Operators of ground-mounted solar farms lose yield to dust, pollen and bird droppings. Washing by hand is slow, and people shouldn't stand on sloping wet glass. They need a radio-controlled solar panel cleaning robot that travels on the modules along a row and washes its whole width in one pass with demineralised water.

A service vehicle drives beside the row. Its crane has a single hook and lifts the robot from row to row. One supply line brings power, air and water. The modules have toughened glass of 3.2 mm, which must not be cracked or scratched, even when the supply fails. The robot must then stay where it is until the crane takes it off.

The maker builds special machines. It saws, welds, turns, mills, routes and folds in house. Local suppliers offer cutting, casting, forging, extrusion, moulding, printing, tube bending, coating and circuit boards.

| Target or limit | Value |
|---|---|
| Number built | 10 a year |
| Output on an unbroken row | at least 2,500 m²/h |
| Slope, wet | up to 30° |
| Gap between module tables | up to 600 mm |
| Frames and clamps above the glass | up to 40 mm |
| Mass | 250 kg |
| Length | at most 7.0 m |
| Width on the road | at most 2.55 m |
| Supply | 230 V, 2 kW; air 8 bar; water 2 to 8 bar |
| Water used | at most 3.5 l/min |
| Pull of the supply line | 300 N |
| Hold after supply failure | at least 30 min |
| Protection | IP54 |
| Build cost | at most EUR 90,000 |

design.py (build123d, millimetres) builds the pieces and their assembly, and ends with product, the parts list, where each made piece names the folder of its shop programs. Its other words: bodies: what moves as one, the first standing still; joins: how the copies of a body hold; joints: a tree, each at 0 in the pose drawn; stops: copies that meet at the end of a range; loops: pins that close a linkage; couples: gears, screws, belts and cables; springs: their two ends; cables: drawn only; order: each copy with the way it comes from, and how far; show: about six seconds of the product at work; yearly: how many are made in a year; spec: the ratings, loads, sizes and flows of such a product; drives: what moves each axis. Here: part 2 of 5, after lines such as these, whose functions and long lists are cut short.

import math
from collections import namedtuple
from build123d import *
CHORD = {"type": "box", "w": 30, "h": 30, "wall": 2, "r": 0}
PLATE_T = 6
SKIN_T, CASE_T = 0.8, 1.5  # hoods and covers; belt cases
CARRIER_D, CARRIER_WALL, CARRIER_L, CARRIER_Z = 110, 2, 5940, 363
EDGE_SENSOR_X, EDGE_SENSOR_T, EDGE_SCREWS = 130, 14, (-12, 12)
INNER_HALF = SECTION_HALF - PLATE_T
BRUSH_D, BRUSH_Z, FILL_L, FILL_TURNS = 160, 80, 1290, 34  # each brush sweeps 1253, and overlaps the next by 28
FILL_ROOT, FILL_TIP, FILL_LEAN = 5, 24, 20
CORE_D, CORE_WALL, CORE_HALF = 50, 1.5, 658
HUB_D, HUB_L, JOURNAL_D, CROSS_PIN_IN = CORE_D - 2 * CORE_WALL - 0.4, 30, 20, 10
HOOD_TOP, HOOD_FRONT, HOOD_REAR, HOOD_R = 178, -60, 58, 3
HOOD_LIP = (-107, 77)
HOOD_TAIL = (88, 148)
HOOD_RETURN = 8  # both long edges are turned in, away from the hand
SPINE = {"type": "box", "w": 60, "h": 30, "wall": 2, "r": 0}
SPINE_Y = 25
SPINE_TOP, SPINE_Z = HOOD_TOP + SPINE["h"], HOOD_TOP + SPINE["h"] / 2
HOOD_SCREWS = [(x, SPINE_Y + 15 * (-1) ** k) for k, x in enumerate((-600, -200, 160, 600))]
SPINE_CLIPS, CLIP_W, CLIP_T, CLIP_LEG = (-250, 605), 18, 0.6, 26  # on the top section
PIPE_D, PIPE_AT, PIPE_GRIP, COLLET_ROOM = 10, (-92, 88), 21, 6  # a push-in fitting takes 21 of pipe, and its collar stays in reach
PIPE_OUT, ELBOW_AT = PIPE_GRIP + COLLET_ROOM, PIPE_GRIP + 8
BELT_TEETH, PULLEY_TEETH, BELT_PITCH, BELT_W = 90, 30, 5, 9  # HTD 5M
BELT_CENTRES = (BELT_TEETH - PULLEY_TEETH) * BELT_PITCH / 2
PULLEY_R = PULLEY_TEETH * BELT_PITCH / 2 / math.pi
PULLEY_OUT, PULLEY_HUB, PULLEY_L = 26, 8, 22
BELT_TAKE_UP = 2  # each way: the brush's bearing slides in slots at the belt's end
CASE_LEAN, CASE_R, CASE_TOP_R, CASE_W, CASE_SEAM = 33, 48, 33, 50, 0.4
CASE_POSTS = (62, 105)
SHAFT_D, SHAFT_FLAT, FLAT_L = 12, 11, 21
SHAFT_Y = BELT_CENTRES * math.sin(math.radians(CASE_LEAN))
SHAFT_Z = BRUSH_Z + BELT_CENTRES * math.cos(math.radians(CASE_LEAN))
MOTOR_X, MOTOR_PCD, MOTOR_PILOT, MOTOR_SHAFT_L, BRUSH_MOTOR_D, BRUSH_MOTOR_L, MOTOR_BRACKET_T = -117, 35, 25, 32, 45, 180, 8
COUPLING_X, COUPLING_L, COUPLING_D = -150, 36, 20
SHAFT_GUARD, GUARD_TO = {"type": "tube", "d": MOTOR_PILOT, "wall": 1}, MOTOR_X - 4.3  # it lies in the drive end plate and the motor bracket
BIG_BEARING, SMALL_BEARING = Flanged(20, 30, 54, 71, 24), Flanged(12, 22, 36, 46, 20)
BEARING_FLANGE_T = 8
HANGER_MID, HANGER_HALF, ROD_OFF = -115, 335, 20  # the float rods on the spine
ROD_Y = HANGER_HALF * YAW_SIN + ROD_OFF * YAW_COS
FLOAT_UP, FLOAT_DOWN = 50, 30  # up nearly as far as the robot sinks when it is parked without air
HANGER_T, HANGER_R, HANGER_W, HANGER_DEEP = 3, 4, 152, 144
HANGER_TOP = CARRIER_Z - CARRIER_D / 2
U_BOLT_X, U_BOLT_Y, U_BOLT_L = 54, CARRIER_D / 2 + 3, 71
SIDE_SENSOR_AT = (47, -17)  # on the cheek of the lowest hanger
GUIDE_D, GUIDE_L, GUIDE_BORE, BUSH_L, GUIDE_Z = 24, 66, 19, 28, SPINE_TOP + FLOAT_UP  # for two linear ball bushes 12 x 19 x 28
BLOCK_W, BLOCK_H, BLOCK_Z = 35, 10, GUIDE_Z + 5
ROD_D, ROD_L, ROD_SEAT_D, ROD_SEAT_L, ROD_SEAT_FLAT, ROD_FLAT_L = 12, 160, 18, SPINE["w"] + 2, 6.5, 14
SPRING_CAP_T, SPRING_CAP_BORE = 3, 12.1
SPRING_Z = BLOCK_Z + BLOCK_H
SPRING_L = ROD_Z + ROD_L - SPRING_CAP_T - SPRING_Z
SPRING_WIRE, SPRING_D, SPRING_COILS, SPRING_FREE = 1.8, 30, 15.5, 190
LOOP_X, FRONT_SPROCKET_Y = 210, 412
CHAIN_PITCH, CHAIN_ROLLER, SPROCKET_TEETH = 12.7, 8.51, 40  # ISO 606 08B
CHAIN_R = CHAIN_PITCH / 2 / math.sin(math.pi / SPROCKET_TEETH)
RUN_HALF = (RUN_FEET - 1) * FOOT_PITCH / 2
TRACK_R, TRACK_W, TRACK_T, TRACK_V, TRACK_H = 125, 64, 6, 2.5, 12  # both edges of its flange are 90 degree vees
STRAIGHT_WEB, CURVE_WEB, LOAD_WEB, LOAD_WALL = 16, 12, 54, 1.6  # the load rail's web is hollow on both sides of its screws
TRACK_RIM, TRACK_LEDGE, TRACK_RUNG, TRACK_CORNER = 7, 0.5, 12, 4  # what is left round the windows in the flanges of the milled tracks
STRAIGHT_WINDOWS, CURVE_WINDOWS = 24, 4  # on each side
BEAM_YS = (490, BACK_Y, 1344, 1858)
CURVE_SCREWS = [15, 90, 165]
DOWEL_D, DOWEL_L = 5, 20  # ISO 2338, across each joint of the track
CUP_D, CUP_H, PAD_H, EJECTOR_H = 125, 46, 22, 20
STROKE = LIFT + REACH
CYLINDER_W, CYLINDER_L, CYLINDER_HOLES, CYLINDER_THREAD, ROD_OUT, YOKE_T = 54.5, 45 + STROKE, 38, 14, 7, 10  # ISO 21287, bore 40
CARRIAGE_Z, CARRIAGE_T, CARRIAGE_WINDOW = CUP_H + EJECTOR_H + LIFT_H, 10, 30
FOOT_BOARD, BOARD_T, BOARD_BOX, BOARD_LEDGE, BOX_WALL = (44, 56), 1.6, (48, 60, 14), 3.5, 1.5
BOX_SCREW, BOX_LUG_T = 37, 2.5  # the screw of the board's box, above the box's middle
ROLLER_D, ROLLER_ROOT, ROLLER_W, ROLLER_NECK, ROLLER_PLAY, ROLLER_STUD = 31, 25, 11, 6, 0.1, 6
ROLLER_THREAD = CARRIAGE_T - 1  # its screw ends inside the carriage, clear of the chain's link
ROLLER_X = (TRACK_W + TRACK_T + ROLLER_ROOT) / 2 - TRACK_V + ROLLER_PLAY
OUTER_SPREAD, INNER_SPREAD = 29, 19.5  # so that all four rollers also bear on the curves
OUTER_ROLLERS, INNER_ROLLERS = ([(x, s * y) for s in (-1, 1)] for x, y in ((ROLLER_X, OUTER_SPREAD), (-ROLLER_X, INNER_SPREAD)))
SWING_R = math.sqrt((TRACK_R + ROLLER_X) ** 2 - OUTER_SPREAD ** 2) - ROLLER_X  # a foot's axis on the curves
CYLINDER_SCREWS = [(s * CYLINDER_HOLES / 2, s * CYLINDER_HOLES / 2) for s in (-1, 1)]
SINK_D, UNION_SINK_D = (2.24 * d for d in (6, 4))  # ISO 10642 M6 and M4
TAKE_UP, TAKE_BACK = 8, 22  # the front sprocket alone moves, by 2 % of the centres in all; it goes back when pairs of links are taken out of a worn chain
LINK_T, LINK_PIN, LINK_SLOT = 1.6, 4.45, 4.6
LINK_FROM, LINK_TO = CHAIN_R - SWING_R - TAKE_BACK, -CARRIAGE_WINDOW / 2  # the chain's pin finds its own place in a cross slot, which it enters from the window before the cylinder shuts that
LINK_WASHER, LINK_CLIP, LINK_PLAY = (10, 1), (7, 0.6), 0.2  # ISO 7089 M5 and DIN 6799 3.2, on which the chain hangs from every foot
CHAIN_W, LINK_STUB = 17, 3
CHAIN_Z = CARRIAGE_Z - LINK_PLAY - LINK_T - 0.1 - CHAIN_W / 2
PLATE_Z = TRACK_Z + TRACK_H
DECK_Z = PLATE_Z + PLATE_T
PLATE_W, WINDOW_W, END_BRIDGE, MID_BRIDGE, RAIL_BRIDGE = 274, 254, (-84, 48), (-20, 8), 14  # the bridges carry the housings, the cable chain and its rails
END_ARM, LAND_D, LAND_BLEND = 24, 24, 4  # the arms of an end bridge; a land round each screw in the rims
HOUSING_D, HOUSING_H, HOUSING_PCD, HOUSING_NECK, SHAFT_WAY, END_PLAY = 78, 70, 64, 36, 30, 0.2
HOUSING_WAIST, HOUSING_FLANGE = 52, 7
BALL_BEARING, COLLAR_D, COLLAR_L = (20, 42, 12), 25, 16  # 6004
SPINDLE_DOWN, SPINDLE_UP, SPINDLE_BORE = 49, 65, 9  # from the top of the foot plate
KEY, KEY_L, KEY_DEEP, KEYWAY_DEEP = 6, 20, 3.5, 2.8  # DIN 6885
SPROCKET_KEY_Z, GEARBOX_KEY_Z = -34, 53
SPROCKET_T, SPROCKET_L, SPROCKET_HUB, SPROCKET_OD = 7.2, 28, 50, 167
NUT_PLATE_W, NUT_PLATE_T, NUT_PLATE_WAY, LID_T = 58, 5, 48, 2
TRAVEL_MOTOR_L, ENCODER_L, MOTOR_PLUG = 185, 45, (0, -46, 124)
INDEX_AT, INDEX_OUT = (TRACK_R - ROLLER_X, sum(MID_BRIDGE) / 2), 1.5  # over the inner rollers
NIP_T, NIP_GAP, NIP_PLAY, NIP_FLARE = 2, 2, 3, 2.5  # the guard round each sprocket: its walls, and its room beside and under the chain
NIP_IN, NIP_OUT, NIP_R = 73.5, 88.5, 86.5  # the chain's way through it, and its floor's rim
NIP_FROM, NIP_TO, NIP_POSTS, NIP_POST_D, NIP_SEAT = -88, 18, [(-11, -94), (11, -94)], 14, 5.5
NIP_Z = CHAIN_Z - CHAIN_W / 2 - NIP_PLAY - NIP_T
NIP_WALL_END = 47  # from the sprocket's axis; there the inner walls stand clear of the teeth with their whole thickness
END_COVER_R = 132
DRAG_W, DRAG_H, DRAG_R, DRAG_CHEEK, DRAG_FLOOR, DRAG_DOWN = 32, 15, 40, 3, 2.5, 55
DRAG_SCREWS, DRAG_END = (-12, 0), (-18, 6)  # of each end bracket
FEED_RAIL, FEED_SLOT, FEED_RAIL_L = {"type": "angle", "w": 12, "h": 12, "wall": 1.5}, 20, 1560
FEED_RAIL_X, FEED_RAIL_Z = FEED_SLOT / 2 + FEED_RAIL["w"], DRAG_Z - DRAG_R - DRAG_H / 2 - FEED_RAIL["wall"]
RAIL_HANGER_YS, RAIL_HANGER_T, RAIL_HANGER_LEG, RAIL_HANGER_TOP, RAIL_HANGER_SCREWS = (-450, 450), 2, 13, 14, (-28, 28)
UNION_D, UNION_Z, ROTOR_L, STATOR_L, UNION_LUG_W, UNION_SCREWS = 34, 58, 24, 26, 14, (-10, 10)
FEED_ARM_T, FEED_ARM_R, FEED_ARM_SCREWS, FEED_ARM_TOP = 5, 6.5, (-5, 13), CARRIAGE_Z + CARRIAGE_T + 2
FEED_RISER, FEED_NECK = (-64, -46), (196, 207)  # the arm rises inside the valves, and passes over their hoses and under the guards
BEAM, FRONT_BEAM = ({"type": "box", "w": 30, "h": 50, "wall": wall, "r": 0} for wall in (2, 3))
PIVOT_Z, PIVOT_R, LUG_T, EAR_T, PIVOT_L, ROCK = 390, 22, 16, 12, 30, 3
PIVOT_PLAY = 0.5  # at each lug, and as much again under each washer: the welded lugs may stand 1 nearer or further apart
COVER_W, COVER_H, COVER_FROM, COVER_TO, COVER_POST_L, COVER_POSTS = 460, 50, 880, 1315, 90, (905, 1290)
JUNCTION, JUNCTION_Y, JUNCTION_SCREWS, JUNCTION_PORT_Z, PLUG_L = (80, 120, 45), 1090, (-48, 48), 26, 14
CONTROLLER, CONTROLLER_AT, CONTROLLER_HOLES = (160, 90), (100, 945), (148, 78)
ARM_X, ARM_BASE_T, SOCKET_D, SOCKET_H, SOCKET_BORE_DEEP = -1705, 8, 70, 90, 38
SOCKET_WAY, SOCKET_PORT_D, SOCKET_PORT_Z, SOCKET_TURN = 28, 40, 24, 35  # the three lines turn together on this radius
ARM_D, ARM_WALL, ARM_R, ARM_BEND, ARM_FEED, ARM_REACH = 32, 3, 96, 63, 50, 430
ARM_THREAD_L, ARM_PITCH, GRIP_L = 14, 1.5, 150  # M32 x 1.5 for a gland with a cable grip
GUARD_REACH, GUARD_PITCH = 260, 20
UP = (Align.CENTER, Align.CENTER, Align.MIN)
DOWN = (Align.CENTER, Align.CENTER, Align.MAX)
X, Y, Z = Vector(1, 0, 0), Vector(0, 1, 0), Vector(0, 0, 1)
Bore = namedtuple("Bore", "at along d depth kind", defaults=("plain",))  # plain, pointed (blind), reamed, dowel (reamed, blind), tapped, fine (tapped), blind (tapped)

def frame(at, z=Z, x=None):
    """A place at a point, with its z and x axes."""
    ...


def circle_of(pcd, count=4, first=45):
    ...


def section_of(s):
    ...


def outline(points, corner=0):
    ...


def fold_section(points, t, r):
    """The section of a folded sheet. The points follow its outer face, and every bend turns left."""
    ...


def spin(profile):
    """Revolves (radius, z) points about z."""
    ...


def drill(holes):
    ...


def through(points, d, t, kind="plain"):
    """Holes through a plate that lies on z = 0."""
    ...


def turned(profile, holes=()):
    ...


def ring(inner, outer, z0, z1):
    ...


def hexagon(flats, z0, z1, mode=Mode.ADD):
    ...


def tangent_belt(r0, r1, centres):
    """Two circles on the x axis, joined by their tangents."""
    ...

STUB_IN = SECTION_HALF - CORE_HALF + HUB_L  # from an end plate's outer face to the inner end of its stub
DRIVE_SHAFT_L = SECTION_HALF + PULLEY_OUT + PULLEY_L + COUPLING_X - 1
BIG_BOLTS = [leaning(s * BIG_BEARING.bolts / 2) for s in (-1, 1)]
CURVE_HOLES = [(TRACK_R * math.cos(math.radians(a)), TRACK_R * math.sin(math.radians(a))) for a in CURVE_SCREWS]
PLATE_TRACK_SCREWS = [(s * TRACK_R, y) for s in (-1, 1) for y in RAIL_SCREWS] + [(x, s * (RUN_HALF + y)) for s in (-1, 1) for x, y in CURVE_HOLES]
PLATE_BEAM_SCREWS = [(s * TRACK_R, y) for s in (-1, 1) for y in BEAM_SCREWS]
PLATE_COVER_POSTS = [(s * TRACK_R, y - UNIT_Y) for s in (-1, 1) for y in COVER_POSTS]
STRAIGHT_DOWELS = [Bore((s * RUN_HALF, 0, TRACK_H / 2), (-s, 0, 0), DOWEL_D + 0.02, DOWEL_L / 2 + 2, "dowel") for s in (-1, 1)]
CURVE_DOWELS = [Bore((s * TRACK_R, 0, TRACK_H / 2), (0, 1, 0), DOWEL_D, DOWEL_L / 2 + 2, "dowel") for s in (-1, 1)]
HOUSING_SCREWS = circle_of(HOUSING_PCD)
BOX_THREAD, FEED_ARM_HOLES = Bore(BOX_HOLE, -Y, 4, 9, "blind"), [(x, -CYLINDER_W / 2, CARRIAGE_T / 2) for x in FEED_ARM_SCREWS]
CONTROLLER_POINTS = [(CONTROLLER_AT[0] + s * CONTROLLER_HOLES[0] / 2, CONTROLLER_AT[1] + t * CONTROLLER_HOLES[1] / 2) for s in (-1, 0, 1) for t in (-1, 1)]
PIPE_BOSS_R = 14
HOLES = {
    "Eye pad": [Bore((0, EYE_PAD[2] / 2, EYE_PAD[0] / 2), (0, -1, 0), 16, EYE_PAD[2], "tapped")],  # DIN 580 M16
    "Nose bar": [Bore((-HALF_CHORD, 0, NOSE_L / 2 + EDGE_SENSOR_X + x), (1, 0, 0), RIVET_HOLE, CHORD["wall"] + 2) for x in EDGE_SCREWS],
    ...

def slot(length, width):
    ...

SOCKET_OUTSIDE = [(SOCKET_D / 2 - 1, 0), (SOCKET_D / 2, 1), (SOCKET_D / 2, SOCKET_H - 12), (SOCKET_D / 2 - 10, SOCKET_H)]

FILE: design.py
SOCKET_INSIDE = [(ARM_D / 2 + 1.1, SOCKET_H), (ARM_D / 2 + 0.1, SOCKET_H - 1), (ARM_D / 2 + 0.1, SOCKET_H - SOCKET_BORE_DEEP),
                 (SOCKET_WAY / 2, SOCKET_H - SOCKET_BORE_DEEP), (SOCKET_WAY / 2, 0)]


def make_arm_socket():
    return turned(SOCKET_OUTSIDE + SOCKET_INSIDE, HOLES["Arm socket"])


def arm_path(start, reach):
    """Up out of the socket, then over toward the low end."""
    with BuildLine(Plane.XZ) as path:
        Line((0, start), (0, ARM_FEED))
        JernArc((0, ARM_FEED), (0, 1), ARM_R, ARM_BEND)
    return Wire([*path.edges(), Edge.make_line(path.wire() @ 1, path.wire() @ 1 + (path.wire() % 1) * reach)])


def make_supply_arm():
    with BuildPart() as arm:
        sweep(section_of({"type": "tube", "d": ARM_D, "wall": ARM_WALL}), path=arm_path(0, ARM_REACH))
    return arm.part


def make_arm_bush():
    """Keeps the three lines off the arm's lower edge."""
    r = ARM_D / 2 - ARM_WALL
    return turned([(11.5, -18), (r - 0.5, -18), (r + 0.3, -15), (r + 0.3, 0), (r + 0.8, 0), (r + 0.8, 2), (12.5, 2), (11.5, -2)])


def make_port_grommet():
    """Lines the socket's port."""
    r = SOCKET_PORT_D / 2
    return turned([(r - 2, -14), (r - 0.5, -14), (r + 0.3, -12), (r + 0.3, 0), (r - 0.5, 2), (r - 2, 2)])


def make_arm_gland():
    """Screws onto the arm's tip. Its stocking of wire mesh closes on the umbilical as that is pulled, and takes the pull."""
    r = ARM_D / 2
    with BuildPart() as gland:
        spin([(r, 2 - ARM_THREAD_L), (r + 2, 2 - ARM_THREAD_L), (r + 2, 20), (12.5, 30), (12.5, GRIP_L), (0, GRIP_L), (0, 0), (r, 0)])
        hexagon(ARM_D + 6, 1, 9)
        Hole(11.2)
    return gland.part


def make_arm_guard():
    """Corrugated sleeve over the arm's bend."""
    path = arm_path(SOCKET_BORE_DEEP, GUARD_REACH)
    with BuildPart() as guard:
        sweep(Pos(0, 0, SOCKET_BORE_DEEP) * section_of({"type": "tube", "d": ARM_D + 4, "wall": 1.9}), path=path)
        for k in range(int(path.length // GUARD_PITCH)):
            at = (k + 0.75) * GUARD_PITCH / path.length
            add(frame(path @ at, path % at, Y) * ring(ARM_D + 2, ARM_D + 13, -5, 5))
    return guard.part


# ================================================================ hangers and brush sections
HANGER_LOW = BLOCK_Z - HANGER_TOP
HANGER_FOLD = [(HANGER_W / 2, HANGER_LOW), (HANGER_W / 2, 0), (-HANGER_W / 2, 0), (-HANGER_W / 2, HANGER_LOW)]


def make_hanger():
    """A saddle under the carrier tube, with two cheeks that reach down to the guide block. Its z is the robot's -y."""
    low, half = HANGER_LOW, HANGER_DEEP / 2
    with BuildPart() as hanger:
        extrude(Pos(0, 0, -100) * fold_section(HANGER_FOLD, HANGER_T, HANGER_R), amount=200, dir=Z)
        toe, heel = ROD_Y + BLOCK_W / 2 + 2, ROD_Y - BLOCK_W / 2 - 2
        cheek = outline([(-half, 1), (-half, -26), (30, -26), (heel, low), (toe, low), (toe, low + BLOCK_H + 4), (half, -18), (half, 1)])
        extrude(frame((HANGER_W, 0, 0), -X, Z) * cheek, amount=2 * HANGER_W, dir=-X, mode=Mode.INTERSECT)
        drill([Bore((s * U_BOLT_X, 0, t * U_BOLT_Y), -Y, 6.6, HANGER_T) for s in (-1, 1) for t in (-1, 1)] + [Bore((0, 0, ROD_Y), -Y, SPRING_D + 7, HANGER_T)])
        drill([Bore((-HANGER_W / 2, SIDE_SENSOR_AT[1], y - SIDE_SENSOR_AT[0]), X, 5.5, HANGER_T) for y in EDGE_SCREWS])
    return hanger.part


CAP_SLEEVE, CAP_SPIGOT_R = SPRING_Z + SPRING_L - FLOAT_DOWN - GUIDE_Z - GUIDE_L, SPRING_D / 2 - SPRING_WIRE - 0.4
SPRING_CAP_OUTSIDE = [(CAP_SPIGOT_R - 0.5, -CAP_SLEEVE), (CAP_SPIGOT_R, -CAP_SLEEVE + 0.5), (CAP_SPIGOT_R, 0), (SPRING_D / 2, 0), (SPRING_D / 2, SPRING_CAP_T)]


def make_spring_cap():  # its spigot centres the spring, and is the float's lower stop
    return turned(SPRING_CAP_OUTSIDE + [(SPRING_CAP_BORE / 2, SPRING_CAP_T), (SPRING_CAP_BORE / 2, -CAP_SLEEVE)])


def make_float_spring():
    return ring(SPRING_D - 2 * SPRING_WIRE, SPRING_D, 0, SPRING_L)


HOOD_SKIN = [HOOD_TAIL, (HOOD_REAR, HOOD_TOP), (HOOD_FRONT, HOOD_TOP), HOOD_LIP]
TAIL_RETURN, LIP_RETURN = (Z.cross(Vector(b) - Vector(a)).normalized() * HOOD_RETURN for a, b in (HOOD_SKIN[:2], HOOD_SKIN[2:]))
HOOD_FOLD = [Vector(HOOD_TAIL) + TAIL_RETURN, *HOOD_SKIN, Vector(HOOD_LIP) + LIP_RETURN]


def make_hood():
    """Its x and y are the section's y and z."""
    with BuildPart() as hood:
        extrude(fold_section(HOOD_FOLD, SKIN_T, HOOD_R), amount=INNER_HALF - 0.5, both=True)
        drill([Bore((y, HOOD_TOP, x), -Y, 5.5, SKIN_T) for x, y in HOOD_SCREWS])
    return hood.part


def make_spine_clip():
    """A spring clip that straddles a spine. The eye for a cable strap is left off"""
    with BuildPart() as clip:
        with BuildSketch():
            Rectangle(SPINE["w"] + 2 * CLIP_T, CLIP_LEG + CLIP_T, align=(Align.CENTER, Align.MAX))
            with Locations((0, -CLIP_T)):
                Rectangle(SPINE["w"], CLIP_LEG, align=(Align.CENTER, Align.MAX), mode=Mode.SUBTRACT)
        extrude(amount=CLIP_W / 2, both=True)
    return clip.part


CASE_PLACE = Location((0, BRUSH_Z), (0, 0, 90 - CASE_LEAN))  # x from the brush's axis to the drive shaft


def end_plate(name):
    front, back = SPINE_Y - SPINE["w"] / 2 - 4, SPINE_Y + SPINE["w"] / 2 + 4
    with BuildPart() as plate:
        with BuildSketch():
            add(outline([(PIPE_AT[0], PIPE_AT[1] - 10), (-30, 52), (30, 52), HOOD_TAIL, (back, HOOD_TOP), (back, SPINE_TOP + 4), (front, SPINE_TOP + 4),
                         (front, HOOD_TOP), (HOOD_FRONT, HOOD_TOP), (PIPE_AT[0] - 6, PIPE_AT[1] + 4)], 3))
            with Locations(PIPE_AT):
                Circle(PIPE_BOSS_R)
                Circle(PIPE_D / 2 + 0.15, mode=Mode.SUBTRACT)
            with Locations((0, BRUSH_Z)):
                Circle(CASE_R)
            if name == "Drive end plate":
                add(CASE_PLACE * tangent_belt(CASE_R, CASE_TOP_R + 2, BELT_CENTRES))
                with Locations((SHAFT_Y, SHAFT_Z)):
                    Circle(SHAFT_GUARD["d"] / 2 + 0.15, mode=Mode.SUBTRACT)
                with Locations(*BIG_BOLTS):
                    SlotCenterToCenter(2 * BELT_TAKE_UP, 6.6, rotation=90 - CASE_LEAN, mode=Mode.SUBTRACT)
            with Locations((0, BRUSH_Z)):
                Circle(JOURNAL_D / 2 + BELT_TAKE_UP + 1.5, mode=Mode.SUBTRACT)
        extrude(amount=PLATE_T)
        drill(HOLES[name])
    return plate.part


def make_drive_end_plate():
    return end_plate("Drive end plate")


def make_idle_end_plate():
    return end_plate("Idle end plate")


def make_motor_bracket():
    back, low = SPINE_Y + SPINE["w"] / 2, HOOD_TOP + 3
    with BuildPart() as bracket:
        with BuildSketch():
            add(outline([(back, low), (SHAFT_Y + 24, low), (SHAFT_Y + 24, SHAFT_Z + 24), (back, SHAFT_Z + 24)], 3))
            with Locations((SHAFT_Y, SHAFT_Z)):
                Circle(MOTOR_PILOT / 2 + 0.15, mode=Mode.SUBTRACT)
        extrude(amount=MOTOR_BRACKET_T)
        drill(HOLES["Motor bracket"])
    return bracket.part


def make_case_band():
    """The rolled wall of a belt case. Its seam lies at the rear."""
    s = (CASE_R - CASE_TOP_R) / BELT_CENTRES
    c = math.sqrt(1 - s * s)
    with BuildPart() as band:
        with BuildSketch():
            add(tangent_belt(CASE_R, CASE_TOP_R, BELT_CENTRES))
            add(tangent_belt(CASE_R - CASE_T, CASE_TOP_R - CASE_T, BELT_CENTRES), mode=Mode.SUBTRACT)
            middle = (CASE_R + CASE_TOP_R) / 2
            with Locations(Location((BELT_CENTRES / 2 + middle * s, middle * c), -math.degrees(math.asin(s)))):
                Rectangle(CASE_SEAM, 8, mode=Mode.SUBTRACT)
        extrude(amount=CASE_W)
    return band.part


def make_case_lid():
    with BuildPart() as lid:
        extrude(tangent_belt(CASE_R, CASE_TOP_R, BELT_CENTRES), amount=CASE_T, dir=Z)
        with Locations(*((d, 0) for d in CASE_POSTS)):
            Hole(2.75)
    return lid.part


HUB_R = HUB_D / 2
HUB_OUTSIDE = [(HUB_R - 0.5, 0), (HUB_R, 1.5), (HUB_R, HUB_L - 0.5), (HUB_R - 0.5, HUB_L)]
HUB_INSIDE = [(JOURNAL_D / 2 + 0.52, HUB_L), (JOURNAL_D / 2 + 0.02, HUB_L - 0.5), (JOURNAL_D / 2 + 0.02, 0.5), (JOURNAL_D / 2 + 0.52, 0)]


def make_brush_hub():
    return turned(HUB_OUTSIDE + HUB_INSIDE, HOLES["Brush hub"])


STUB_SHOULDER = STUB_IN + PULLEY_OUT
STUB_L = STUB_SHOULDER + PULLEY_L
STUB_OUTSIDE = [(JOURNAL_D / 2 - 1, 0), (JOURNAL_D / 2, 1), (JOURNAL_D / 2, STUB_SHOULDER), (SHAFT_D / 2, STUB_SHOULDER), (SHAFT_D / 2, STUB_L - 0.5), (SHAFT_D / 2 - 0.5, STUB_L)]
FLATS = {"Drive stub": [(STUB_L - FLAT_L, STUB_L)], "Drive shaft": [(0, FLAT_L), (DRIVE_SHAFT_L - FLAT_L, DRIVE_SHAFT_L)],
         "Rod seat": [((ROD_SEAT_L - ROD_FLAT_L) / 2 + ROD_OFF, (ROD_SEAT_L + ROD_FLAT_L) / 2 + ROD_OFF)]}


def mill_flats(spans, off_axis=SHAFT_FLAT - SHAFT_D / 2):
    for z0, z1 in spans:
        with Locations((off_axis, 0, z0)):
            Box(SHAFT_D, 2 * SHAFT_D, z1 - z0, align=(Align.MIN, Align.CENTER, Align.MIN), mode=Mode.SUBTRACT)


def make_drive_stub():
    with BuildPart() as stub:
        spin([(0, 0), *STUB_OUTSIDE, (0, STUB_L)])
        mill_flats(FLATS["Drive stub"])
        drill(HOLES["Drive stub"])
    return stub.part


def make_drive_shaft():
    with BuildPart() as shaft:
        Cylinder(SHAFT_D / 2, DRIVE_SHAFT_L, align=UP)
        mill_flats(FLATS["Drive shaft"])
    return shaft.part


def make_bristle_fill():
    """A strip of bristles wound on the core; they fan out and lean toward the low end. Its turns are drawn as rings"""
    pitch, root, tip = (FILL_L - FILL_LEAN - FILL_TIP) / (FILL_TURNS - 1), CORE_D / 2 + 2, BRUSH_D / 2
    fan = [(root, 0), (tip, FILL_LEAN), (tip, FILL_LEAN + FILL_TIP), (root, FILL_ROOT)]
    rings = [(r, FILL_L / 2 - k * pitch - z) for k in range(FILL_TURNS) for r, z in fan]
    bore = CORE_D - 1  # the coil is wound under size, and grips the core
    return turned([(bore / 2, rings[0][1]), *rings, (bore / 2, rings[-1][1])])


def flanged_housing(size):
    with BuildPart() as housing:
        with BuildSketch():
            for turn in (0, 180):
                add(Rot(0, 0, turn) * tangent_belt(size.boss / 2, 8, size.bolts / 2))
        extrude(amount=BEARING_FLANGE_T)
        Cylinder(size.boss / 2 - 1, size.length - 9, align=UP)
        Hole(size.collar / 2 + 0.05)
        with GridLocations(size.bolts, 0, 2, 1):
            Hole(3.3)
    return housing.part


def flanged_ring(size):
    return turned([(size.bore / 2, 1), (size.collar / 2, 1), (size.collar / 2, size.length), (size.bore / 2, size.length)],
                  [Bore((0, size.collar / 2, size.length - 4), -Y, 5, size.collar / 2)])


def make_brush_bearing_housing():
    return flanged_housing(BIG_BEARING)


def make_brush_bearing_ring():
    return flanged_ring(BIG_BEARING)


def make_shaft_bearing_housing():
    return flanged_housing(SMALL_BEARING)


def make_shaft_bearing_ring():
    return flanged_ring(SMALL_BEARING)


def pulley(flanged):
    tips = PULLEY_R - 0.57
    rim = 26 if flanged else tips - 2.5
    with BuildPart() as wheel:
        spin([(SHAFT_D / 2, 0), (13, 0), (13, PULLEY_HUB), (rim, PULLEY_HUB), (rim, PULLEY_HUB + 1.5), (tips, PULLEY_HUB + 1.5),
              (tips, PULLEY_L - 1.5), (rim, PULLEY_L - 1.5), (rim, PULLEY_L), (SHAFT_D / 2, PULLEY_L)])
        with BuildSketch(Plane.XY.offset(PULLEY_HUB + 1.5)):
            with PolarLocations(tips, PULLEY_TEETH, start_angle=360 / PULLEY_TEETH / 2):
                Rectangle(4.3, 3.1)
        extrude(amount=PULLEY_L - PULLEY_HUB - 3, mode=Mode.SUBTRACT)
        drill([Bore((13, 0, PULLEY_HUB / 2), -X, 5, 10)])
    return wheel.part


def make_pulley():
    return pulley(flanged=True)


def make_plain_pulley():
    """The slackened belt slides onto it from the side."""
    return pulley(flanged=False)


def make_toothed_belt():
    """Its teeth are left off"""
    with BuildPart() as belt:
        with BuildSketch(), Locations((BELT_CENTRES / 2, 0)):
            SlotCenterToCenter(BELT_CENTRES, 2 * PULLEY_R + 2.4)
            SlotCenterToCenter(BELT_CENTRES, 2 * PULLEY_R - 1.14, mode=Mode.SUBTRACT)
        extrude(amount=BELT_W / 2, both=True)
    return belt.part


def make_coupling():
    return turned([(SHAFT_D / 2, -COUPLING_L / 2), (COUPLING_D / 2, -COUPLING_L / 2), (COUPLING_D / 2, COUPLING_L / 2), (SHAFT_D / 2, COUPLING_L / 2)],
                  [Bore((COUPLING_D / 2, 0, s * 10), -X, 5, COUPLING_D / 2) for s in (-1, 1)])


def make_brush_motor():
    r = BRUSH_MOTOR_D / 2
    with BuildPart() as motor:
        spin([(6.05, 4), (MOTOR_PILOT / 2, 4), (MOTOR_PILOT / 2, 0), (r - 1, 0), (r - 1, -60), (r, -60), (r, 4 - BRUSH_MOTOR_L), (r - 4, -BRUSH_MOTOR_L), (0, -BRUSH_MOTOR_L), (0, -20), (6.05, -20)])
        with Locations((0, 8, -BRUSH_MOTOR_L)):
            Cylinder(7, PLUG_L, align=DOWN)  # keyed M12 plug
        drill([Bore((x, y, 0), -Z, 4, 10) for x, y in circle_of(MOTOR_PCD)])
    return motor.part


def make_brush_motor_shaft():
    with BuildPart() as shaft:
        with Locations((0, 0, -19)):
            Cylinder(SHAFT_D / 2, MOTOR_SHAFT_L + 19, align=UP)
        mill_flats([(MOTOR_SHAFT_L - FLAT_L, MOTOR_SHAFT_L)])
    return shaft.part


PUSH_IN = [(PIPE_D / 2 + r, z) for r, z in ((0.2, PIPE_GRIP), (0.2, 6), (-0.04, 6), (-0.04, 3), (0.2, 2), (0.2, 0))]  # the collet bites the pipe


def make_pipe_elbow():
    with BuildPart() as elbow:
        spin([(0, PIPE_GRIP), *PUSH_IN, (8, 0), (8, ELBOW_AT + 8), (0, ELBOW_AT + 8)])
        with Locations(frame((0, 0, ELBOW_AT), Y)):
            Cylinder(7.5, ELBOW_AT, align=UP)
        drill([Bore((0, 0, 0), Z, 8, ELBOW_AT + 4), Bore((0, ELBOW_AT, ELBOW_AT), -Y, 10, PIPE_GRIP), Bore((0, ELBOW_AT, ELBOW_AT), -Y, 7, ELBOW_AT)])
    return elbow.part


def make_pipe_cap():
    return turned([(0, PIPE_GRIP), *PUSH_IN, (8, 0), (8, PIPE_GRIP + 4), (0, PIPE_GRIP + 4)])


def make_u_bolt():
    with BuildPart() as bolt:
        with BuildLine(Plane.YZ) as path:
            Line((-U_BOLT_Y, -U_BOLT_L), (-U_BOLT_Y, 0))
            ThreePointArc((-U_BOLT_Y, 0), (0, U_BOLT_Y), (U_BOLT_Y, 0))
            Line((U_BOLT_Y, 0), (U_BOLT_Y, -U_BOLT_L))
        with BuildSketch(Plane.XY.offset(-U_BOLT_L)), Locations((0, -U_BOLT_Y)):
            Circle(3)
        sweep(path=path.wire())
    return bolt.part


def make_tube_plug():
    r, bore = CARRIER_D / 2, CARRIER_D / 2 - CARRIER_WALL
    ribs = [(bore + dr, -z - dz) for z in (1, 10) for dr, dz in ((-1.5, 0), (0.3, 0), (0.3, 7), (-1.5, 8))]
    return turned([(0, 5), (r - 4, 5), (r, 2), (r, 0), (bore - 1.5, 0), *ribs, (bore - 5, -18), (bore - 5, 2), (0, 2)])


def make_chord_plug():
    with BuildPart() as plug:
        Box(CHORD["w"], CHORD["h"], 3, align=UP)
        Box(CHORD["w"] - 2 * CHORD["wall"] + 0.08, CHORD["h"] - 2 * CHORD["wall"] + 0.08, 12, align=DOWN)  # over its ribs
    return plug.part


# ================================================================ foot loops
def end_windows():
    """Beyond and beside a bearing housing."""
    with BuildSketch() as windows:
        Circle(WINDOW_W / 2)
        split(bisect_by=Plane.ZX.offset(END_BRIDGE[1]))
        fillet([v for v in windows.vertices() if abs(v.Y - END_BRIDGE[1]) < 0.1], 8)
        with Locations((0, sum(END_BRIDGE) / 2)), GridLocations(HOUSING_D + 80, 0, 2, 1):
            RectangleRounded(62, END_BRIDGE[1] - END_BRIDGE[0] - 2 * END_ARM, 10)
    return windows.sketch


def plate_windows():
    inner, lands = RUN_HALF + END_BRIDGE[0], PLATE_TRACK_SCREWS + PLATE_BEAM_SCREWS + PLATE_COVER_POSTS
    front, rear = ((y - RAIL_BRIDGE / 2, y + RAIL_BRIDGE / 2) for y in RAIL_HANGER_YS)
    edges = [-inner, *front, *MID_BRIDGE, *rear, inner]
    with BuildSketch() as windows:
        for y0, y1 in zip(edges[::2], edges[1::2]):
            with Locations((0, (y0 + y1) / 2)):
                RectangleRounded(WINDOW_W, y1 - y0, 25)
        with Locations((0, RUN_HALF), Location((0, -RUN_HALF), 180)):
            add(end_windows())
        with Locations(*lands):
            Circle(LAND_D / 2, mode=Mode.SUBTRACT)
        fillet([v for v in windows.vertices() if any(math.isclose(math.dist((v.X, v.Y), at), LAND_D / 2, abs_tol=0.001) for at in lands)], LAND_BLEND)
    return windows.sketch

def make_foot_plate():
    """Two rims that carry the track, joined by five bridges. To tension the chain, the front housing slides in slots."""
    travel = TAKE_UP + TAKE_BACK
    with BuildPart() as plate:
        with BuildSketch():
            SlotCenterToCenter(2 * RUN_HALF, PLATE_W, rotation=90)
            add(plate_windows(), mode=Mode.SUBTRACT)
            with Locations((0, RUN_HALF)):
                Circle(SHAFT_WAY / 2, mode=Mode.SUBTRACT)
            with Locations((0, -RUN_HALF - TAKE_UP + travel / 2)):
                SlotCenterToCenter(travel, SHAFT_WAY, rotation=90, mode=Mode.SUBTRACT)
                with Locations(*HOUSING_SCREWS):
                    SlotCenterToCenter(travel, 6.6, rotation=90, mode=Mode.SUBTRACT)
        extrude(amount=PLATE_T)
        drill(HOLES["Foot plate"])
    return plate.part


def make_end_cover():
    """Shuts the windows over a sprocket, up to the cross beam."""
    back = BEAM_YS[0] - BEAM["w"] / 2 - FRONT_SPROCKET_Y - 1
    with BuildPart() as cover:
        with BuildSketch() as shape:
            with Locations((0, -back)):
                SlotCenterToCenter(2 * back, 2 * END_COVER_R, rotation=90)
                SlotCenterToCenter(2 * (back + TAKE_UP), HOUSING_D + 2, rotation=90, mode=Mode.SUBTRACT)
            split(bisect_by=Plane.ZX.offset(-back))
            fillet(shape.vertices().group_by(Axis.Y)[0], 4)
        extrude(amount=SKIN_T)
        drill(through(CURVE_HOLES, 6.6, SKIN_T))
    return cover.part


def tee(web):
    half = [(TRACK_W / 2 - TRACK_V, 0), (TRACK_W / 2, TRACK_V), (TRACK_W / 2, TRACK_T - TRACK_V), (TRACK_W / 2 - TRACK_V, TRACK_T), (web / 2, TRACK_T), (web / 2, TRACK_H)]
    return half + [(-x, z) for x, z in half[::-1]]


def straight_windows():
    near, far, pitch = STRAIGHT_WEB / 2 + TRACK_LEDGE, TRACK_W / 2 - TRACK_RIM, (2 * RUN_HALF - TRACK_RUNG) / STRAIGHT_WINDOWS
    with BuildSketch() as windows:
        with GridLocations(pitch, near + far, STRAIGHT_WINDOWS, 2):
            RectangleRounded(pitch - TRACK_RUNG, far - near, TRACK_CORNER)
    return windows.sketch


def curve_windows():
    """They lie between its outer screws: a standing foot's first rollers run onto its ends."""
    near, far, first, last = CURVE_WEB / 2 + TRACK_LEDGE, TRACK_W / 2 - TRACK_RIM, CURVE_SCREWS[0], CURVE_SCREWS[-1]
    with BuildSketch() as windows:
        for outer, inner in ((far, near), (-near, -far)):
            Circle(TRACK_R + outer)
            Circle(TRACK_R + inner, mode=Mode.SUBTRACT)
        add(outline([(0, 0), *((2 * x, 2 * y) for x, y in CURVE_HOLES)]), mode=Mode.INTERSECT)
        with PolarLocations(TRACK_R, CURVE_WINDOWS + 1, first, last - first, endpoint=True):
            Rectangle(TRACK_W, TRACK_RUNG, mode=Mode.SUBTRACT)
        fillet(windows.vertices(), TRACK_CORNER)
    return windows.sketch


def make_straight_track():
    """The run on which the raised feet go back."""
    with BuildPart() as track:
        extrude(Plane.YZ * outline(tee(STRAIGHT_WEB)), amount=RUN_HALF, both=True)
        extrude(straight_windows(), amount=TRACK_T, dir=Z, mode=Mode.SUBTRACT)
        drill(HOLES["Straight track"] + STRAIGHT_DOWELS)
    return track.part


def make_load_rail():
    """The run under which the feet stand. Its vees are strips of hardened stainless steel, rolled into the hollow body; drawn as one"""
    near, far = STRAIGHT_WEB / 2, LOAD_WEB / 2 - LOAD_WALL
    with BuildPart() as rail:
        with BuildSketch(Plane.YZ):
            add(outline(tee(LOAD_WEB)))
            with Locations((0, TRACK_H / 2)), GridLocations(near + far, 0, 2, 1):
                RectangleRounded(far - near, TRACK_H - 2 * LOAD_WALL, 1, mode=Mode.SUBTRACT)
        extrude(amount=RUN_HALF, both=True)
        drill(HOLES["Straight track"] + STRAIGHT_DOWELS)
    return rail.part


def make_curved_track():
    with BuildPart() as track:
        revolve(Plane.XZ * outline([(TRACK_R + x, z) for x, z in tee(CURVE_WEB)]), axis=Axis.Z, revolution_arc=180)
        extrude(curve_windows(), amount=TRACK_T, dir=Z, mode=Mode.SUBTRACT)
        drill(HOLES["Curved track"] + CURVE_DOWELS)
    return track.part


def make_track_dowel():
    r = DOWEL_D / 2
    return turned([(0, 0), (r - 0.5, 0), (r, 0.5), (r, DOWEL_L - 0.5), (r - 0.5, DOWEL_L), (0, DOWEL_L)])


def make_chain_guard():
    """Shuts in both places where the chain meets a sprocket: a floor, a lid inside the chain, and a wall on each side of it.
    It hangs from the nut plate, and so goes with the sprocket when the chain is tensioned."""
    top, lid = NIP_T + NIP_PLAY + CHAIN_W, CHAIN_Z - NIP_Z + SPROCKET_T / 2 + NIP_GAP
    wall = [(NIP_OUT, NIP_TO), (NIP_OUT, NIP_FROM + 4 * NIP_FLARE), (NIP_OUT + NIP_FLARE, NIP_FROM)]
    outside, post = [(x + NIP_T, y) for x, y in wall], PLATE_Z - NUT_PLATE_T - NIP_Z
    with BuildPart() as guard:
        with BuildSketch():
            add(outline(outside[::-1] + [(-x, y) for x, y in outside]))
            Circle(NIP_R)
        extrude(amount=NIP_T)
        for s in (-1, 1):
            extrude(outline([(s * x, y) for x, y in wall + outside[::-1]]), amount=top, dir=Z)
        with BuildSketch() as island:
            Rectangle(2 * NIP_IN, -NIP_FROM, align=(Align.CENTER, Align.MAX))
            fillet(island.vertices().group_by(Axis.Y)[0], 3 * NIP_T)
            Circle(NIP_IN)
        extrude(amount=lid + NIP_T)
        with BuildSketch(Plane.XY.offset(NIP_T)):  # room for the teeth
            Circle(SPROCKET_OD / 2 + NIP_GAP)
            RectangleRounded(2 * (NIP_IN - NIP_T), -2 * (NIP_FROM + NIP_T), 2 * NIP_T)
            Rectangle(2 * NIP_IN + NIP_T, 2 * NIP_WALL_END)  # the inner walls end square
        extrude(amount=lid - NIP_T, mode=Mode.SUBTRACT)
        with BuildSketch(Plane.XY.offset(lid)), Locations((0, NIP_IN / 2)):  # the hub slides in here
            SlotCenterToCenter(NIP_IN, SPROCKET_HUB + 2 * NIP_GAP, rotation=90)
        extrude(amount=NIP_T, mode=Mode.SUBTRACT)
        with BuildSketch(), Locations((0, NIP_POSTS[0][1])):
            SlotCenterToCenter(2 * NIP_POSTS[1][0], NIP_POST_D)
        extrude(amount=post)
        with Locations(*(frame(at, -Z) for at in NIP_POSTS)):
            CounterBoreHole(2.75, 5.25, post - NIP_SEAT)
    return guard.part


SEAT_DEEP = 2 * BALL_BEARING[2] + COLLAR_L + END_PLAY
HOUSING_OUTSIDE = [(HOUSING_D / 2 - 0.5, 0), (HOUSING_D / 2, 0.5), (HOUSING_D / 2, HOUSING_H - 0.5), (HOUSING_D / 2 - 0.5, HOUSING_H)]
HOUSING_GROOVE = [(HOUSING_D / 2, HOUSING_FLANGE), (HOUSING_WAIST / 2, HOUSING_FLANGE), (HOUSING_WAIST / 2, HOUSING_H - HOUSING_FLANGE), (HOUSING_D / 2, HOUSING_H - HOUSING_FLANGE)]
BORE_R = BALL_BEARING[1] / 2 - 0.01  # N7 on the outer rings
HOUSING_INSIDE = [(HOUSING_NECK / 2, HOUSING_H), (HOUSING_NECK / 2, SEAT_DEEP), (BORE_R, SEAT_DEEP), (BORE_R, 0.5), (BORE_R + 0.5, 0)]


def make_bearing_housing():
    return turned(HOUSING_OUTSIDE[:2] + HOUSING_GROOVE + HOUSING_OUTSIDE[2:] + HOUSING_INSIDE, HOLES["Bearing housing"])


def make_housing_lid():
    with BuildPart() as lid:
        Cylinder(HOUSING_D / 2 + 2, LID_T, align=UP)
        drill(through(HOUSING_SCREWS, 6.6, LID_T))
    return lid.part


def make_nut_plate():
    """Its tongue carries the chain guard."""
    x, y = NIP_POSTS[1]
    with BuildPart() as plate:
        with BuildSketch():
            RectangleRounded(NUT_PLATE_W, NUT_PLATE_W, 5)
            Rectangle(10, -y, align=(Align.CENTER, Align.MAX))
            with Locations((0, y)):
                SlotCenterToCenter(2 * x, 11)
            Circle(NUT_PLATE_WAY / 2, mode=Mode.SUBTRACT)
        extrude(amount=NUT_PLATE_T)
        drill(HOLES["Nut plate"])
    return plate.part


SEAT_R = BALL_BEARING[0] / 2 + 0.005  # k5 in the inner rings
SPINDLE_OUTSIDE = [(SEAT_R - 1, -SPINDLE_DOWN), (SEAT_R, 1 - SPINDLE_DOWN), (SEAT_R, BALL_BEARING[2]), (COLLAR_D / 2, BALL_BEARING[2]),
                   (COLLAR_D / 2, BALL_BEARING[2] + COLLAR_L), (SEAT_R, BALL_BEARING[2] + COLLAR_L), (SEAT_R, SPINDLE_UP - 0.5), (SEAT_R - 0.5, SPINDLE_UP)]


def make_sprocket_shaft():
    with BuildPart() as shaft:
        spin([(SPINDLE_BORE / 2, -SPINDLE_DOWN), *SPINDLE_OUTSIDE, (SPINDLE_BORE / 2, SPINDLE_UP)])
        with BuildSketch(Plane.YZ.offset(BALL_BEARING[0] / 2 - KEY_DEEP)), Locations((0, SPROCKET_KEY_Z), (0, GEARBOX_KEY_Z)):
            SlotOverall(KEY_L, KEY, rotation=90)
        extrude(amount=KEY, mode=Mode.SUBTRACT)
    return shaft.part


def make_sprocket_key():
    with BuildPart() as key:
        with BuildSketch():
            SlotOverall(KEY_L, KEY)
        extrude(amount=KEY)
    return key.part


def make_bearing_inner_ring():
    return ring(BALL_BEARING[0], 27, 0, BALL_BEARING[2])


def make_bearing_outer_ring():
    return ring(27.1, BALL_BEARING[1], 0, BALL_BEARING[2])


SPROCKET_SCREW_Z = 14


def make_sprocket():
    seat = CHAIN_ROLLER / 2 + 0.1
    with BuildPart() as sprocket:
        with BuildSketch(mode=Mode.PRIVATE) as gap:
            with BuildLine():
                ThreePointArc((-1.5, -seat + 0.25), (-seat, 0), (-1.5, seat - 0.25))
                Polyline((-1.5, seat - 0.25), (3.5, seat + 1.6), (3.5, -seat - 1.6), (-1.5, -seat + 0.25))
            make_face()
        with BuildSketch(Plane.XY.offset(-SPROCKET_T / 2)):
            Circle(SPROCKET_OD / 2)
            with PolarLocations(CHAIN_R, SPROCKET_TEETH, start_angle=180 / SPROCKET_TEETH):
                add(gap.sketch, mode=Mode.SUBTRACT)
            with PolarLocations(48, 6):
                Circle(17, mode=Mode.SUBTRACT)
        extrude(amount=SPROCKET_T)
        Cylinder(SPROCKET_HUB / 2, SPROCKET_L - SPROCKET_T / 2, align=UP)
        Hole(SEAT_R + 0.01)
        Box(BALL_BEARING[0] / 2 + KEYWAY_DEEP, KEY, 3 * SPROCKET_L, align=(Align.MIN, Align.CENTER, Align.CENTER), mode=Mode.SUBTRACT)
        drill([Bore((0, SPROCKET_HUB / 2, SPROCKET_SCREW_Z), -Y, 6, SPROCKET_HUB / 2)])
    return sprocket.part


def make_chain():
    """280 pitches, which run round with the feet. It is drawn standing: the link plates of each side are one band, with a groove
    for the feet's pins, and the rollers of each straight run are one bar"""
    ends = [(x, y + math.copysign(RUN_HALF, y)) for x, y in circle_of(2 * CHAIN_R, SPROCKET_TEETH, 180 / SPROCKET_TEETH)]
    with BuildPart() as chain:
        with BuildSketch(Plane.XY.offset(3.9), Plane.XY.offset(-CHAIN_W / 2)):
            SlotCenterToCenter(2 * RUN_HALF, 2 * CHAIN_R + 11.8, rotation=90)
            SlotCenterToCenter(2 * RUN_HALF, 2 * CHAIN_R - 11.8, rotation=90, mode=Mode.SUBTRACT)
        extrude(amount=CHAIN_W / 2 - 3.9)
        with Locations(*ends):
            Cylinder(CHAIN_ROLLER / 2, 7.8)
        with GridLocations(2 * CHAIN_R, 0, 2, 1):
            Box(CHAIN_ROLLER, 2 * RUN_HALF - 7 * CHAIN_PITCH, 7.8)
        with BuildSketch(Plane.XY.offset(CHAIN_W / 2)):
            SlotCenterToCenter(2 * RUN_HALF, 2 * CHAIN_R + LINK_PIN + 0.6, rotation=90)
            SlotCenterToCenter(2 * RUN_HALF, 2 * CHAIN_R - LINK_PIN - 0.6, rotation=90, mode=Mode.SUBTRACT)
        extrude(amount=-LINK_STUB, mode=Mode.SUBTRACT)
    return chain.part


def make_attachment_link():
    """An outer link of the chain, whose long pin comes with a washer and a clip, drawn in one with it. Its end inside the chain is drawn short, and the other pin is left off"""
    r, under = LINK_PIN / 2, CARRIAGE_T + LINK_PLAY
    (washer_d, washer_t), (clip_d, clip_t) = LINK_WASHER, LINK_CLIP
    between, over = under + washer_t, under + washer_t + clip_t
    with BuildPart() as link:
        with BuildSketch(), Locations((0, CHAIN_PITCH / 2)):
            SlotCenterToCenter(CHAIN_PITCH, 11, rotation=90)
        extrude(amount=-LINK_T)
        spin([(0, -LINK_T - LINK_STUB), (r, -LINK_T - LINK_STUB), (r, under), (washer_d / 2, under), (washer_d / 2, between), (clip_d / 2, between), (clip_d / 2, over),
              (r, over), (r, over + 1.4), (0, over + 1.4)])
    return link.part


MOTOR_FLANGE_T, HOLLOW_R = 8, 15


def make_travel_motor():
    with BuildPart() as motor:
        spin([(HOLLOW_R + 0.05, -3), (HOUSING_NECK / 2 - 0.02, -3), (HOUSING_NECK / 2 - 0.02, 0), (HOUSING_D / 2, 0), (HOUSING_D / 2, MOTOR_FLANGE_T), (26, MOTOR_FLANGE_T),
              (26, 90), (24, 92), (24, TRAVEL_MOTOR_L), (0, TRAVEL_MOTOR_L), (0, 19.05), (HOLLOW_R + 3.05, 19.05), (HOLLOW_R + 3.05, 12.95), (HOLLOW_R + 0.05, 12.95)])
        with Locations(frame(MOTOR_PLUG, Y)):
            Cylinder(13, 28, align=UP)  # keyed M23 hybrid plug for phases, brake and encoder
        drill(through(HOUSING_SCREWS, 6.6, MOTOR_FLANGE_T))
    return motor.part


def make_travel_brake():
    """Spring brake and encoder on the motor's tail."""
    return turned([(0, 0), (25, 0), (25, ENCODER_L - 5), (20, ENCODER_L), (0, ENCODER_L)])


def make_travel_motor_shaft():
    """The gearbox's hollow output, which slides over the sprocket shaft and its key."""
    mouth, floor, bore = SEAT_DEEP + 2 - HOUSING_H, SPINDLE_UP + 2 - HOUSING_H, SEAT_R + 0.01
    with BuildPart() as shaft:
        spin([(0, floor), (bore, floor), (bore, mouth + 0.5), (bore + 0.5, mouth), (HOLLOW_R, mouth), (HOLLOW_R, 13), (HOLLOW_R + 3, 13), (HOLLOW_R + 3, 19), (0, 19)])
        with Locations((0, 0, mouth)):
            Box(BALL_BEARING[0] / 2 + KEYWAY_DEEP, KEY, floor - mouth, align=(Align.MIN, Align.CENTER, Align.MIN), mode=Mode.SUBTRACT)
    return shaft.part


def sensor_m12(reach):
    return turned([(0, -reach), (6, -reach), (6, 0), (9, 0), (9, 4), (6, 4), (6, 26), (0, 26)])


def make_index_sensor():
    return sensor_m12(PLATE_T + INDEX_OUT)


def make_slide_sensor():
    return sensor_m12(EAR_T)


# ================================================================ feed of each loop
UNION_TOP, LINE_R = FEED_RAIL_Z + FEED_RAIL["wall"] - UNION_Z, DRAG_R - DRAG_FLOOR / 2
FEED_ARM_FOLD = [(-CYLINDER_W / 2 - FEED_ARM_T, FEED_ARM_TOP), (-CYLINDER_W / 2 - FEED_ARM_T, UNION_Z - FEED_ARM_T), (UNION_D / 2, UNION_Z - FEED_ARM_T)]
RAIL_HANGER_FOLD = [(RAIL_HANGER_TOP, FEED_RAIL_Z - PLATE_Z), (RAIL_HANGER_TOP, 0), (-RAIL_BRIDGE / 2, 0)]


def make_union_stator():
    """Its torque arm runs between the feed rails, and carries the angled inlets."""
    with BuildPart() as stator:
        spin([(0, 8), (5, 8), (5, ROTOR_L + 0.2), (UNION_D / 2, ROTOR_L + 0.2), (UNION_D / 2, ROTOR_L + STATOR_L), (0, ROTOR_L + STATOR_L)])
        with Locations((0, DRAG_END[1], UNION_TOP)):
            Box(UNION_LUG_W, DRAG_END[1] - DRAG_END[0], 12, align=(Align.CENTER, Align.MAX, Align.MAX))
        with Locations((0, DRAG_END[0], UNION_TOP - 12)):
            Box(UNION_LUG_W, 12, 12 + DRAG_H, align=(Align.CENTER, Align.MAX, Align.MIN))
        drill([Bore((0, y, UNION_TOP), -Z, 5, 8) for y in DRAG_SCREWS])
    return stator.part


def make_union_rotor():
    with BuildPart() as rotor:
        spin([(0, 0), (UNION_D / 2, 0), (UNION_D / 2, ROTOR_L), (5.05, ROTOR_L), (5.05, 7.9), (0, 7.9)])
        drill([Bore((x, 0, 0), Z, 4, 9) for x in UNION_SCREWS])
    return rotor.part


def make_cable_chain():
    """Drawn with its moving end at the rear, as one band without its cross bars"""
    bend = RUN_HALF + DRAG_END[1]
    with BuildPart() as chain:
        for width, r, mode in ((DRAG_W, DRAG_R + DRAG_H / 2, Mode.ADD), (DRAG_W - 2 * DRAG_CHEEK, DRAG_R + DRAG_H / 2 - DRAG_FLOOR, Mode.SUBTRACT), (DRAG_W, DRAG_R - DRAG_H / 2, Mode.SUBTRACT)):
            with BuildSketch(Plane.YZ):
                SlotCenterToCenter(2 * bend, 2 * r)
            extrude(amount=width / 2, both=True, mode=mode)
        for y, side in ((DRAG_END[0], Align.MIN), (RUN_HALF + DRAG_END[0], Align.MAX)):
            with Locations((0, y, 0)):
                Box(DRAG_W, 3 * RUN_HALF, 2 * DRAG_R, align=(Align.CENTER, Align.MAX, side), mode=Mode.SUBTRACT)
        drill([Bore((0, at + y, s * DRAG_R), Z * s, 5.5, DRAG_H) for at, s in ((0, 1), (RUN_HALF, -1)) for y in DRAG_SCREWS])
        drill([Bore((0, RUN_HALF + y, DRAG_R), Z, 10, DRAG_H) for y in DRAG_SCREWS])  # the driver passes between two links
    return chain.part


def make_rail_hanger():
    """An arch over the cable chain. Its x and y are the loop's y and z."""
    with BuildPart() as hanger:
        extrude(fold_section(RAIL_HANGER_FOLD, RAIL_HANGER_T, RAIL_HANGER_T), amount=FEED_RAIL_X + RAIL_HANGER_LEG, both=True)
        with BuildSketch(Plane.YZ), Locations((FEED_RAIL_Z - PLATE_Z, 0)):
            RectangleRounded(2 * (PLATE_Z - FEED_RAIL_Z - 20), 2 * FEED_RAIL_X, 12)
        extrude(amount=RAIL_HANGER_TOP, mode=Mode.SUBTRACT)
        drill([Bore((0, 0, x), -Y, 5.5, RAIL_HANGER_T) for x in RAIL_HANGER_SCREWS])
    return hanger.part


def feed_arm_blank():
    """Reaches from a carriage's edge in under the feed rails, where the union stands on its tab. Its x, y and z are the foot's y, z and x."""
    (inner, outer), (low, high), top = FEED_RISER, FEED_NECK, FEED_ARM_TOP
    (tip, heel), (left, right) = (-SWING_R + s * UNION_D / 2 for s in (-1, 1)), (FEED_ARM_SCREWS[0] - 7, FEED_ARM_SCREWS[1] + 7)
    root, under = UNION_Z + 2 * FEED_ARM_R, FEED_RAIL_Z - 6
    side = outline([(tip, 0), (heel, 0), (heel, root), (inner, root + 10), (outer, under - 10), (outer, low), (0, low), (right, CARRIAGE_Z), (right, top), (left, top),
                    (left - 8, high), (inner, high), (inner, under), (tip, root + 12)], 3)
    with BuildPart() as arm:
        extrude(fold_section(FEED_ARM_FOLD, FEED_ARM_T, FEED_ARM_R), amount=2 * SWING_R, both=True)
        extrude(frame((CYLINDER_W, 0, 0), -X, Z) * side, amount=2 * CYLINDER_W, dir=-X, mode=Mode.INTERSECT)
        drill([Bore((y, CARRIAGE_Z + z, x), -X, 5.5, FEED_ARM_T) for x, y, z in FEED_ARM_HOLES])
    return arm.part


def make_feed_arm():
    """The union's screws are sunk, and so stay off the glass when the robot is parked."""
    with BuildPart() as arm:
        add(feed_arm_blank())
        for hole in HOLES["Feed arm"]:
            with Locations(frame(hole.at, -hole.along)):
                CounterSinkHole(hole.d / 2, UNION_SINK_D / 2, hole.depth, 90)
    return arm.part


# ================================================================ feet; x points away from the loop
def carriage_outline():
    """It has a land round each roller, and a nose for the chain's pin."""
    land, nose, side, x = 7, LINK_FROM - 5.5, CYLINDER_W / 2, ROLLER_X
    half = [(nose, -6), (-x - land, -10), (-x - land, -side), (side - land, -side), (x, -OUTER_SPREAD - land), (x + land, -OUTER_SPREAD - land), (x + land, land - OUTER_SPREAD), (side, -11)]
    return outline(half + [(px, -py) for px, py in half[::-1]], 3)


def foot_carriage(name):
    with BuildPart() as carriage:
        with BuildSketch():
            add(carriage_outline())
            Circle(CARRIAGE_WINDOW / 2, mode=Mode.SUBTRACT)
            with Locations(((LINK_FROM + LINK_TO) / 2, 0)):
                add(slot(LINK_TO - LINK_FROM + LINK_SLOT, LINK_SLOT), mode=Mode.SUBTRACT)
        extrude(amount=CARRIAGE_T)
        with Locations(*((x, y, CARRIAGE_T) for x, y in CYLINDER_SCREWS)):
            CounterSinkHole(3.3, SINK_D / 2, counter_sink_angle=90)
        drill(through(OUTER_ROLLERS + INNER_ROLLERS, ROLLER_STUD, CARRIAGE_T) + HOLES[name])
    return carriage.part


def make_foot_carriage():
    return foot_carriage("Foot carriage")


def make_feed_carriage():
    """It is also tapped for the feed arm."""
    return foot_carriage("Feed carriage")


def vee_roller(eccentric):
    """A wheel on a bush, and the screw through both. They are drawn as one, and concentric"""
    middle, r, flank = ROLLER_NECK + TRACK_T / 2, ROLLER_D / 2, (ROLLER_D - ROLLER_ROOT) / 2
    low, high = middle - ROLLER_W / 2, middle + ROLLER_W / 2
    with BuildPart() as roller:
        spin([(0, -ROLLER_THREAD), (ROLLER_STUD / 2, -ROLLER_THREAD), (ROLLER_STUD / 2, 0), (6, 0), (6, low), (r, low), (r, middle - flank), (r - flank, middle),
              (r, middle + flank), (r, high), (0, high)])
        if eccentric:
            hexagon(13, 0, low)
        hexagon(4, high - 4, high, Mode.SUBTRACT)
    return roller.part


def make_track_roller():
    return vee_roller(eccentric=False)


def make_eccentric_roller():
    """A spanner turns its bush to set the foot's play, and holds it while the screw is tightened."""
    return vee_roller(eccentric=True)


VALVE, VALVE_DOWN = (16, 50, 70), 66  # on the side of the cylinder that faces the loop; its middle, below the cylinder's top
CYLINDER_RODS = [((0, 0), 12)] + [((x, -y), 8) for x, y in CYLINDER_SCREWS]  # the guide rods take the other two corners


def make_lift_cylinder():
    with BuildPart() as body:
        with BuildSketch():
            RectangleRounded(CYLINDER_W, CYLINDER_W, 4)
            with Locations((CYLINDER_W / 2, 0)), GridLocations(0, 14, 1, 2):
                Rectangle(8, 5, mode=Mode.SUBTRACT)  # sensor grooves
        extrude(amount=-CYLINDER_L)
        with Locations((-CYLINDER_W / 2 - VALVE[0] / 2, 0, -VALVE_DOWN)):
            Box(*VALVE)
        drill([Bore((x, y, 0), -Z, 6, CYLINDER_THREAD) for x, y in CYLINDER_SCREWS] + [Bore((*at, -CYLINDER_L), Z, d + 0.1, CYLINDER_L - 8) for at, d in CYLINDER_RODS])
    return body.part


def make_lift_rod():
    with BuildPart() as rod:
        with BuildSketch():
            RectangleRounded(CYLINDER_W - 2, CYLINDER_W - 2, 4)
        extrude(amount=YOKE_T)
        for at, d in CYLINDER_RODS:
            with Locations(at):
                Cylinder(d / 2, YOKE_T + ROD_OUT + STROKE + 30, align=UP)
        drill([Bore((0, 0, 0), Z, 8, 14)] + through(CYLINDER_SCREWS, 6, YOKE_T))
    return rod.part


def make_board_box():
    """The board lies on its ledge, with its leads soldered in, and is potted to the brim."""
    w, h, d = BOARD_BOX
    with BuildPart() as box:
        with BuildSketch():
            RectangleRounded(w, h, 4)
        extrude(amount=d)
        with BuildSketch(), Locations((0, BOX_SCREW - 6)):
            SlotCenterToCenter(12, 12, rotation=90)
        extrude(amount=BOX_LUG_T)
        for z, rim in ((BOARD_LEDGE, BOX_WALL), (BOX_WALL, 2 * BOX_WALL)):
            with BuildSketch(Plane.XY.offset(z)):
                RectangleRounded(w - 2 * rim, h - 2 * rim, 2.5)
            extrude(amount=d, mode=Mode.SUBTRACT)
        drill(through([(0, BOX_SCREW)], 4.5, BOX_LUG_T))
    return box.part


def make_ejector():
    with BuildPart() as ejector:
        spin([(6.58, 0), (15, 0), (15, EJECTOR_H), (4, EJECTOR_H), (4, EJECTOR_H + 11), (0, EJECTOR_H + 11), (0, 11), (6.58, 11)])  # G1/4 below, M8 above
        with Locations((-24, 0, EJECTOR_H / 2)):
            Box(24, 16, EJECTOR_H - 4)  # inlets for suction and blow-off, and the vacuum switch
    return ejector.part


def make_cup_fitting():
    """The cup's plate hangs on a ball joint, which lets it tilt and turn. It is drawn fixed"""
    pad = PAD_H - CUP_H
    with BuildPart() as fitting:
        spin([(0, pad - 10), (6, pad - 10), (6, pad), (30, pad), (30, pad + 4), (11, pad + 4), (11, -11), (6.58, -8), (6.58, 9.5), (0, 9.5)])  # G1/4
        hexagon(17, -6, 0)
        Hole(3)
    return fitting.part


def make_suction_cup():
    r, pad = CUP_D / 2, PAD_H - CUP_H
    return turned([(6, pad), (30, pad), (33, pad - 9), (r, 1.3 - CUP_H), (r, -CUP_H), (0.66 * r, 6 - CUP_H), (6, 6 - CUP_H)])


def bare_board(size, corner, holes=()):
    with BuildPart() as board:
        with BuildSketch():
            RectangleRounded(*size, corner)
        extrude(amount=BOARD_T)
        drill(through(holes, 3.2, BOARD_T))
    return board.part


def make_foot_board():
    return bare_board(FOOT_BOARD, 3)


def make_controller_board():
    return bare_board(CONTROLLER, 3, [(x - CONTROLLER_AT[0], z - CONTROLLER_AT[1]) for x, z in CONTROLLER_POINTS])


# ================================================================ unit frame
EAR_OUT = LUG_T / 2 + PIVOT_PLAY + 1  # from a chord's middle to the near face of its ear
COVER_Z = DECK_Z + COVER_POST_L
COVER_FOLD = [(COVER_W / 2, SKIN_T - COVER_H), (COVER_W / 2, SKIN_T), (-COVER_W / 2, SKIN_T), (-COVER_W / 2, SKIN_T - COVER_H)]
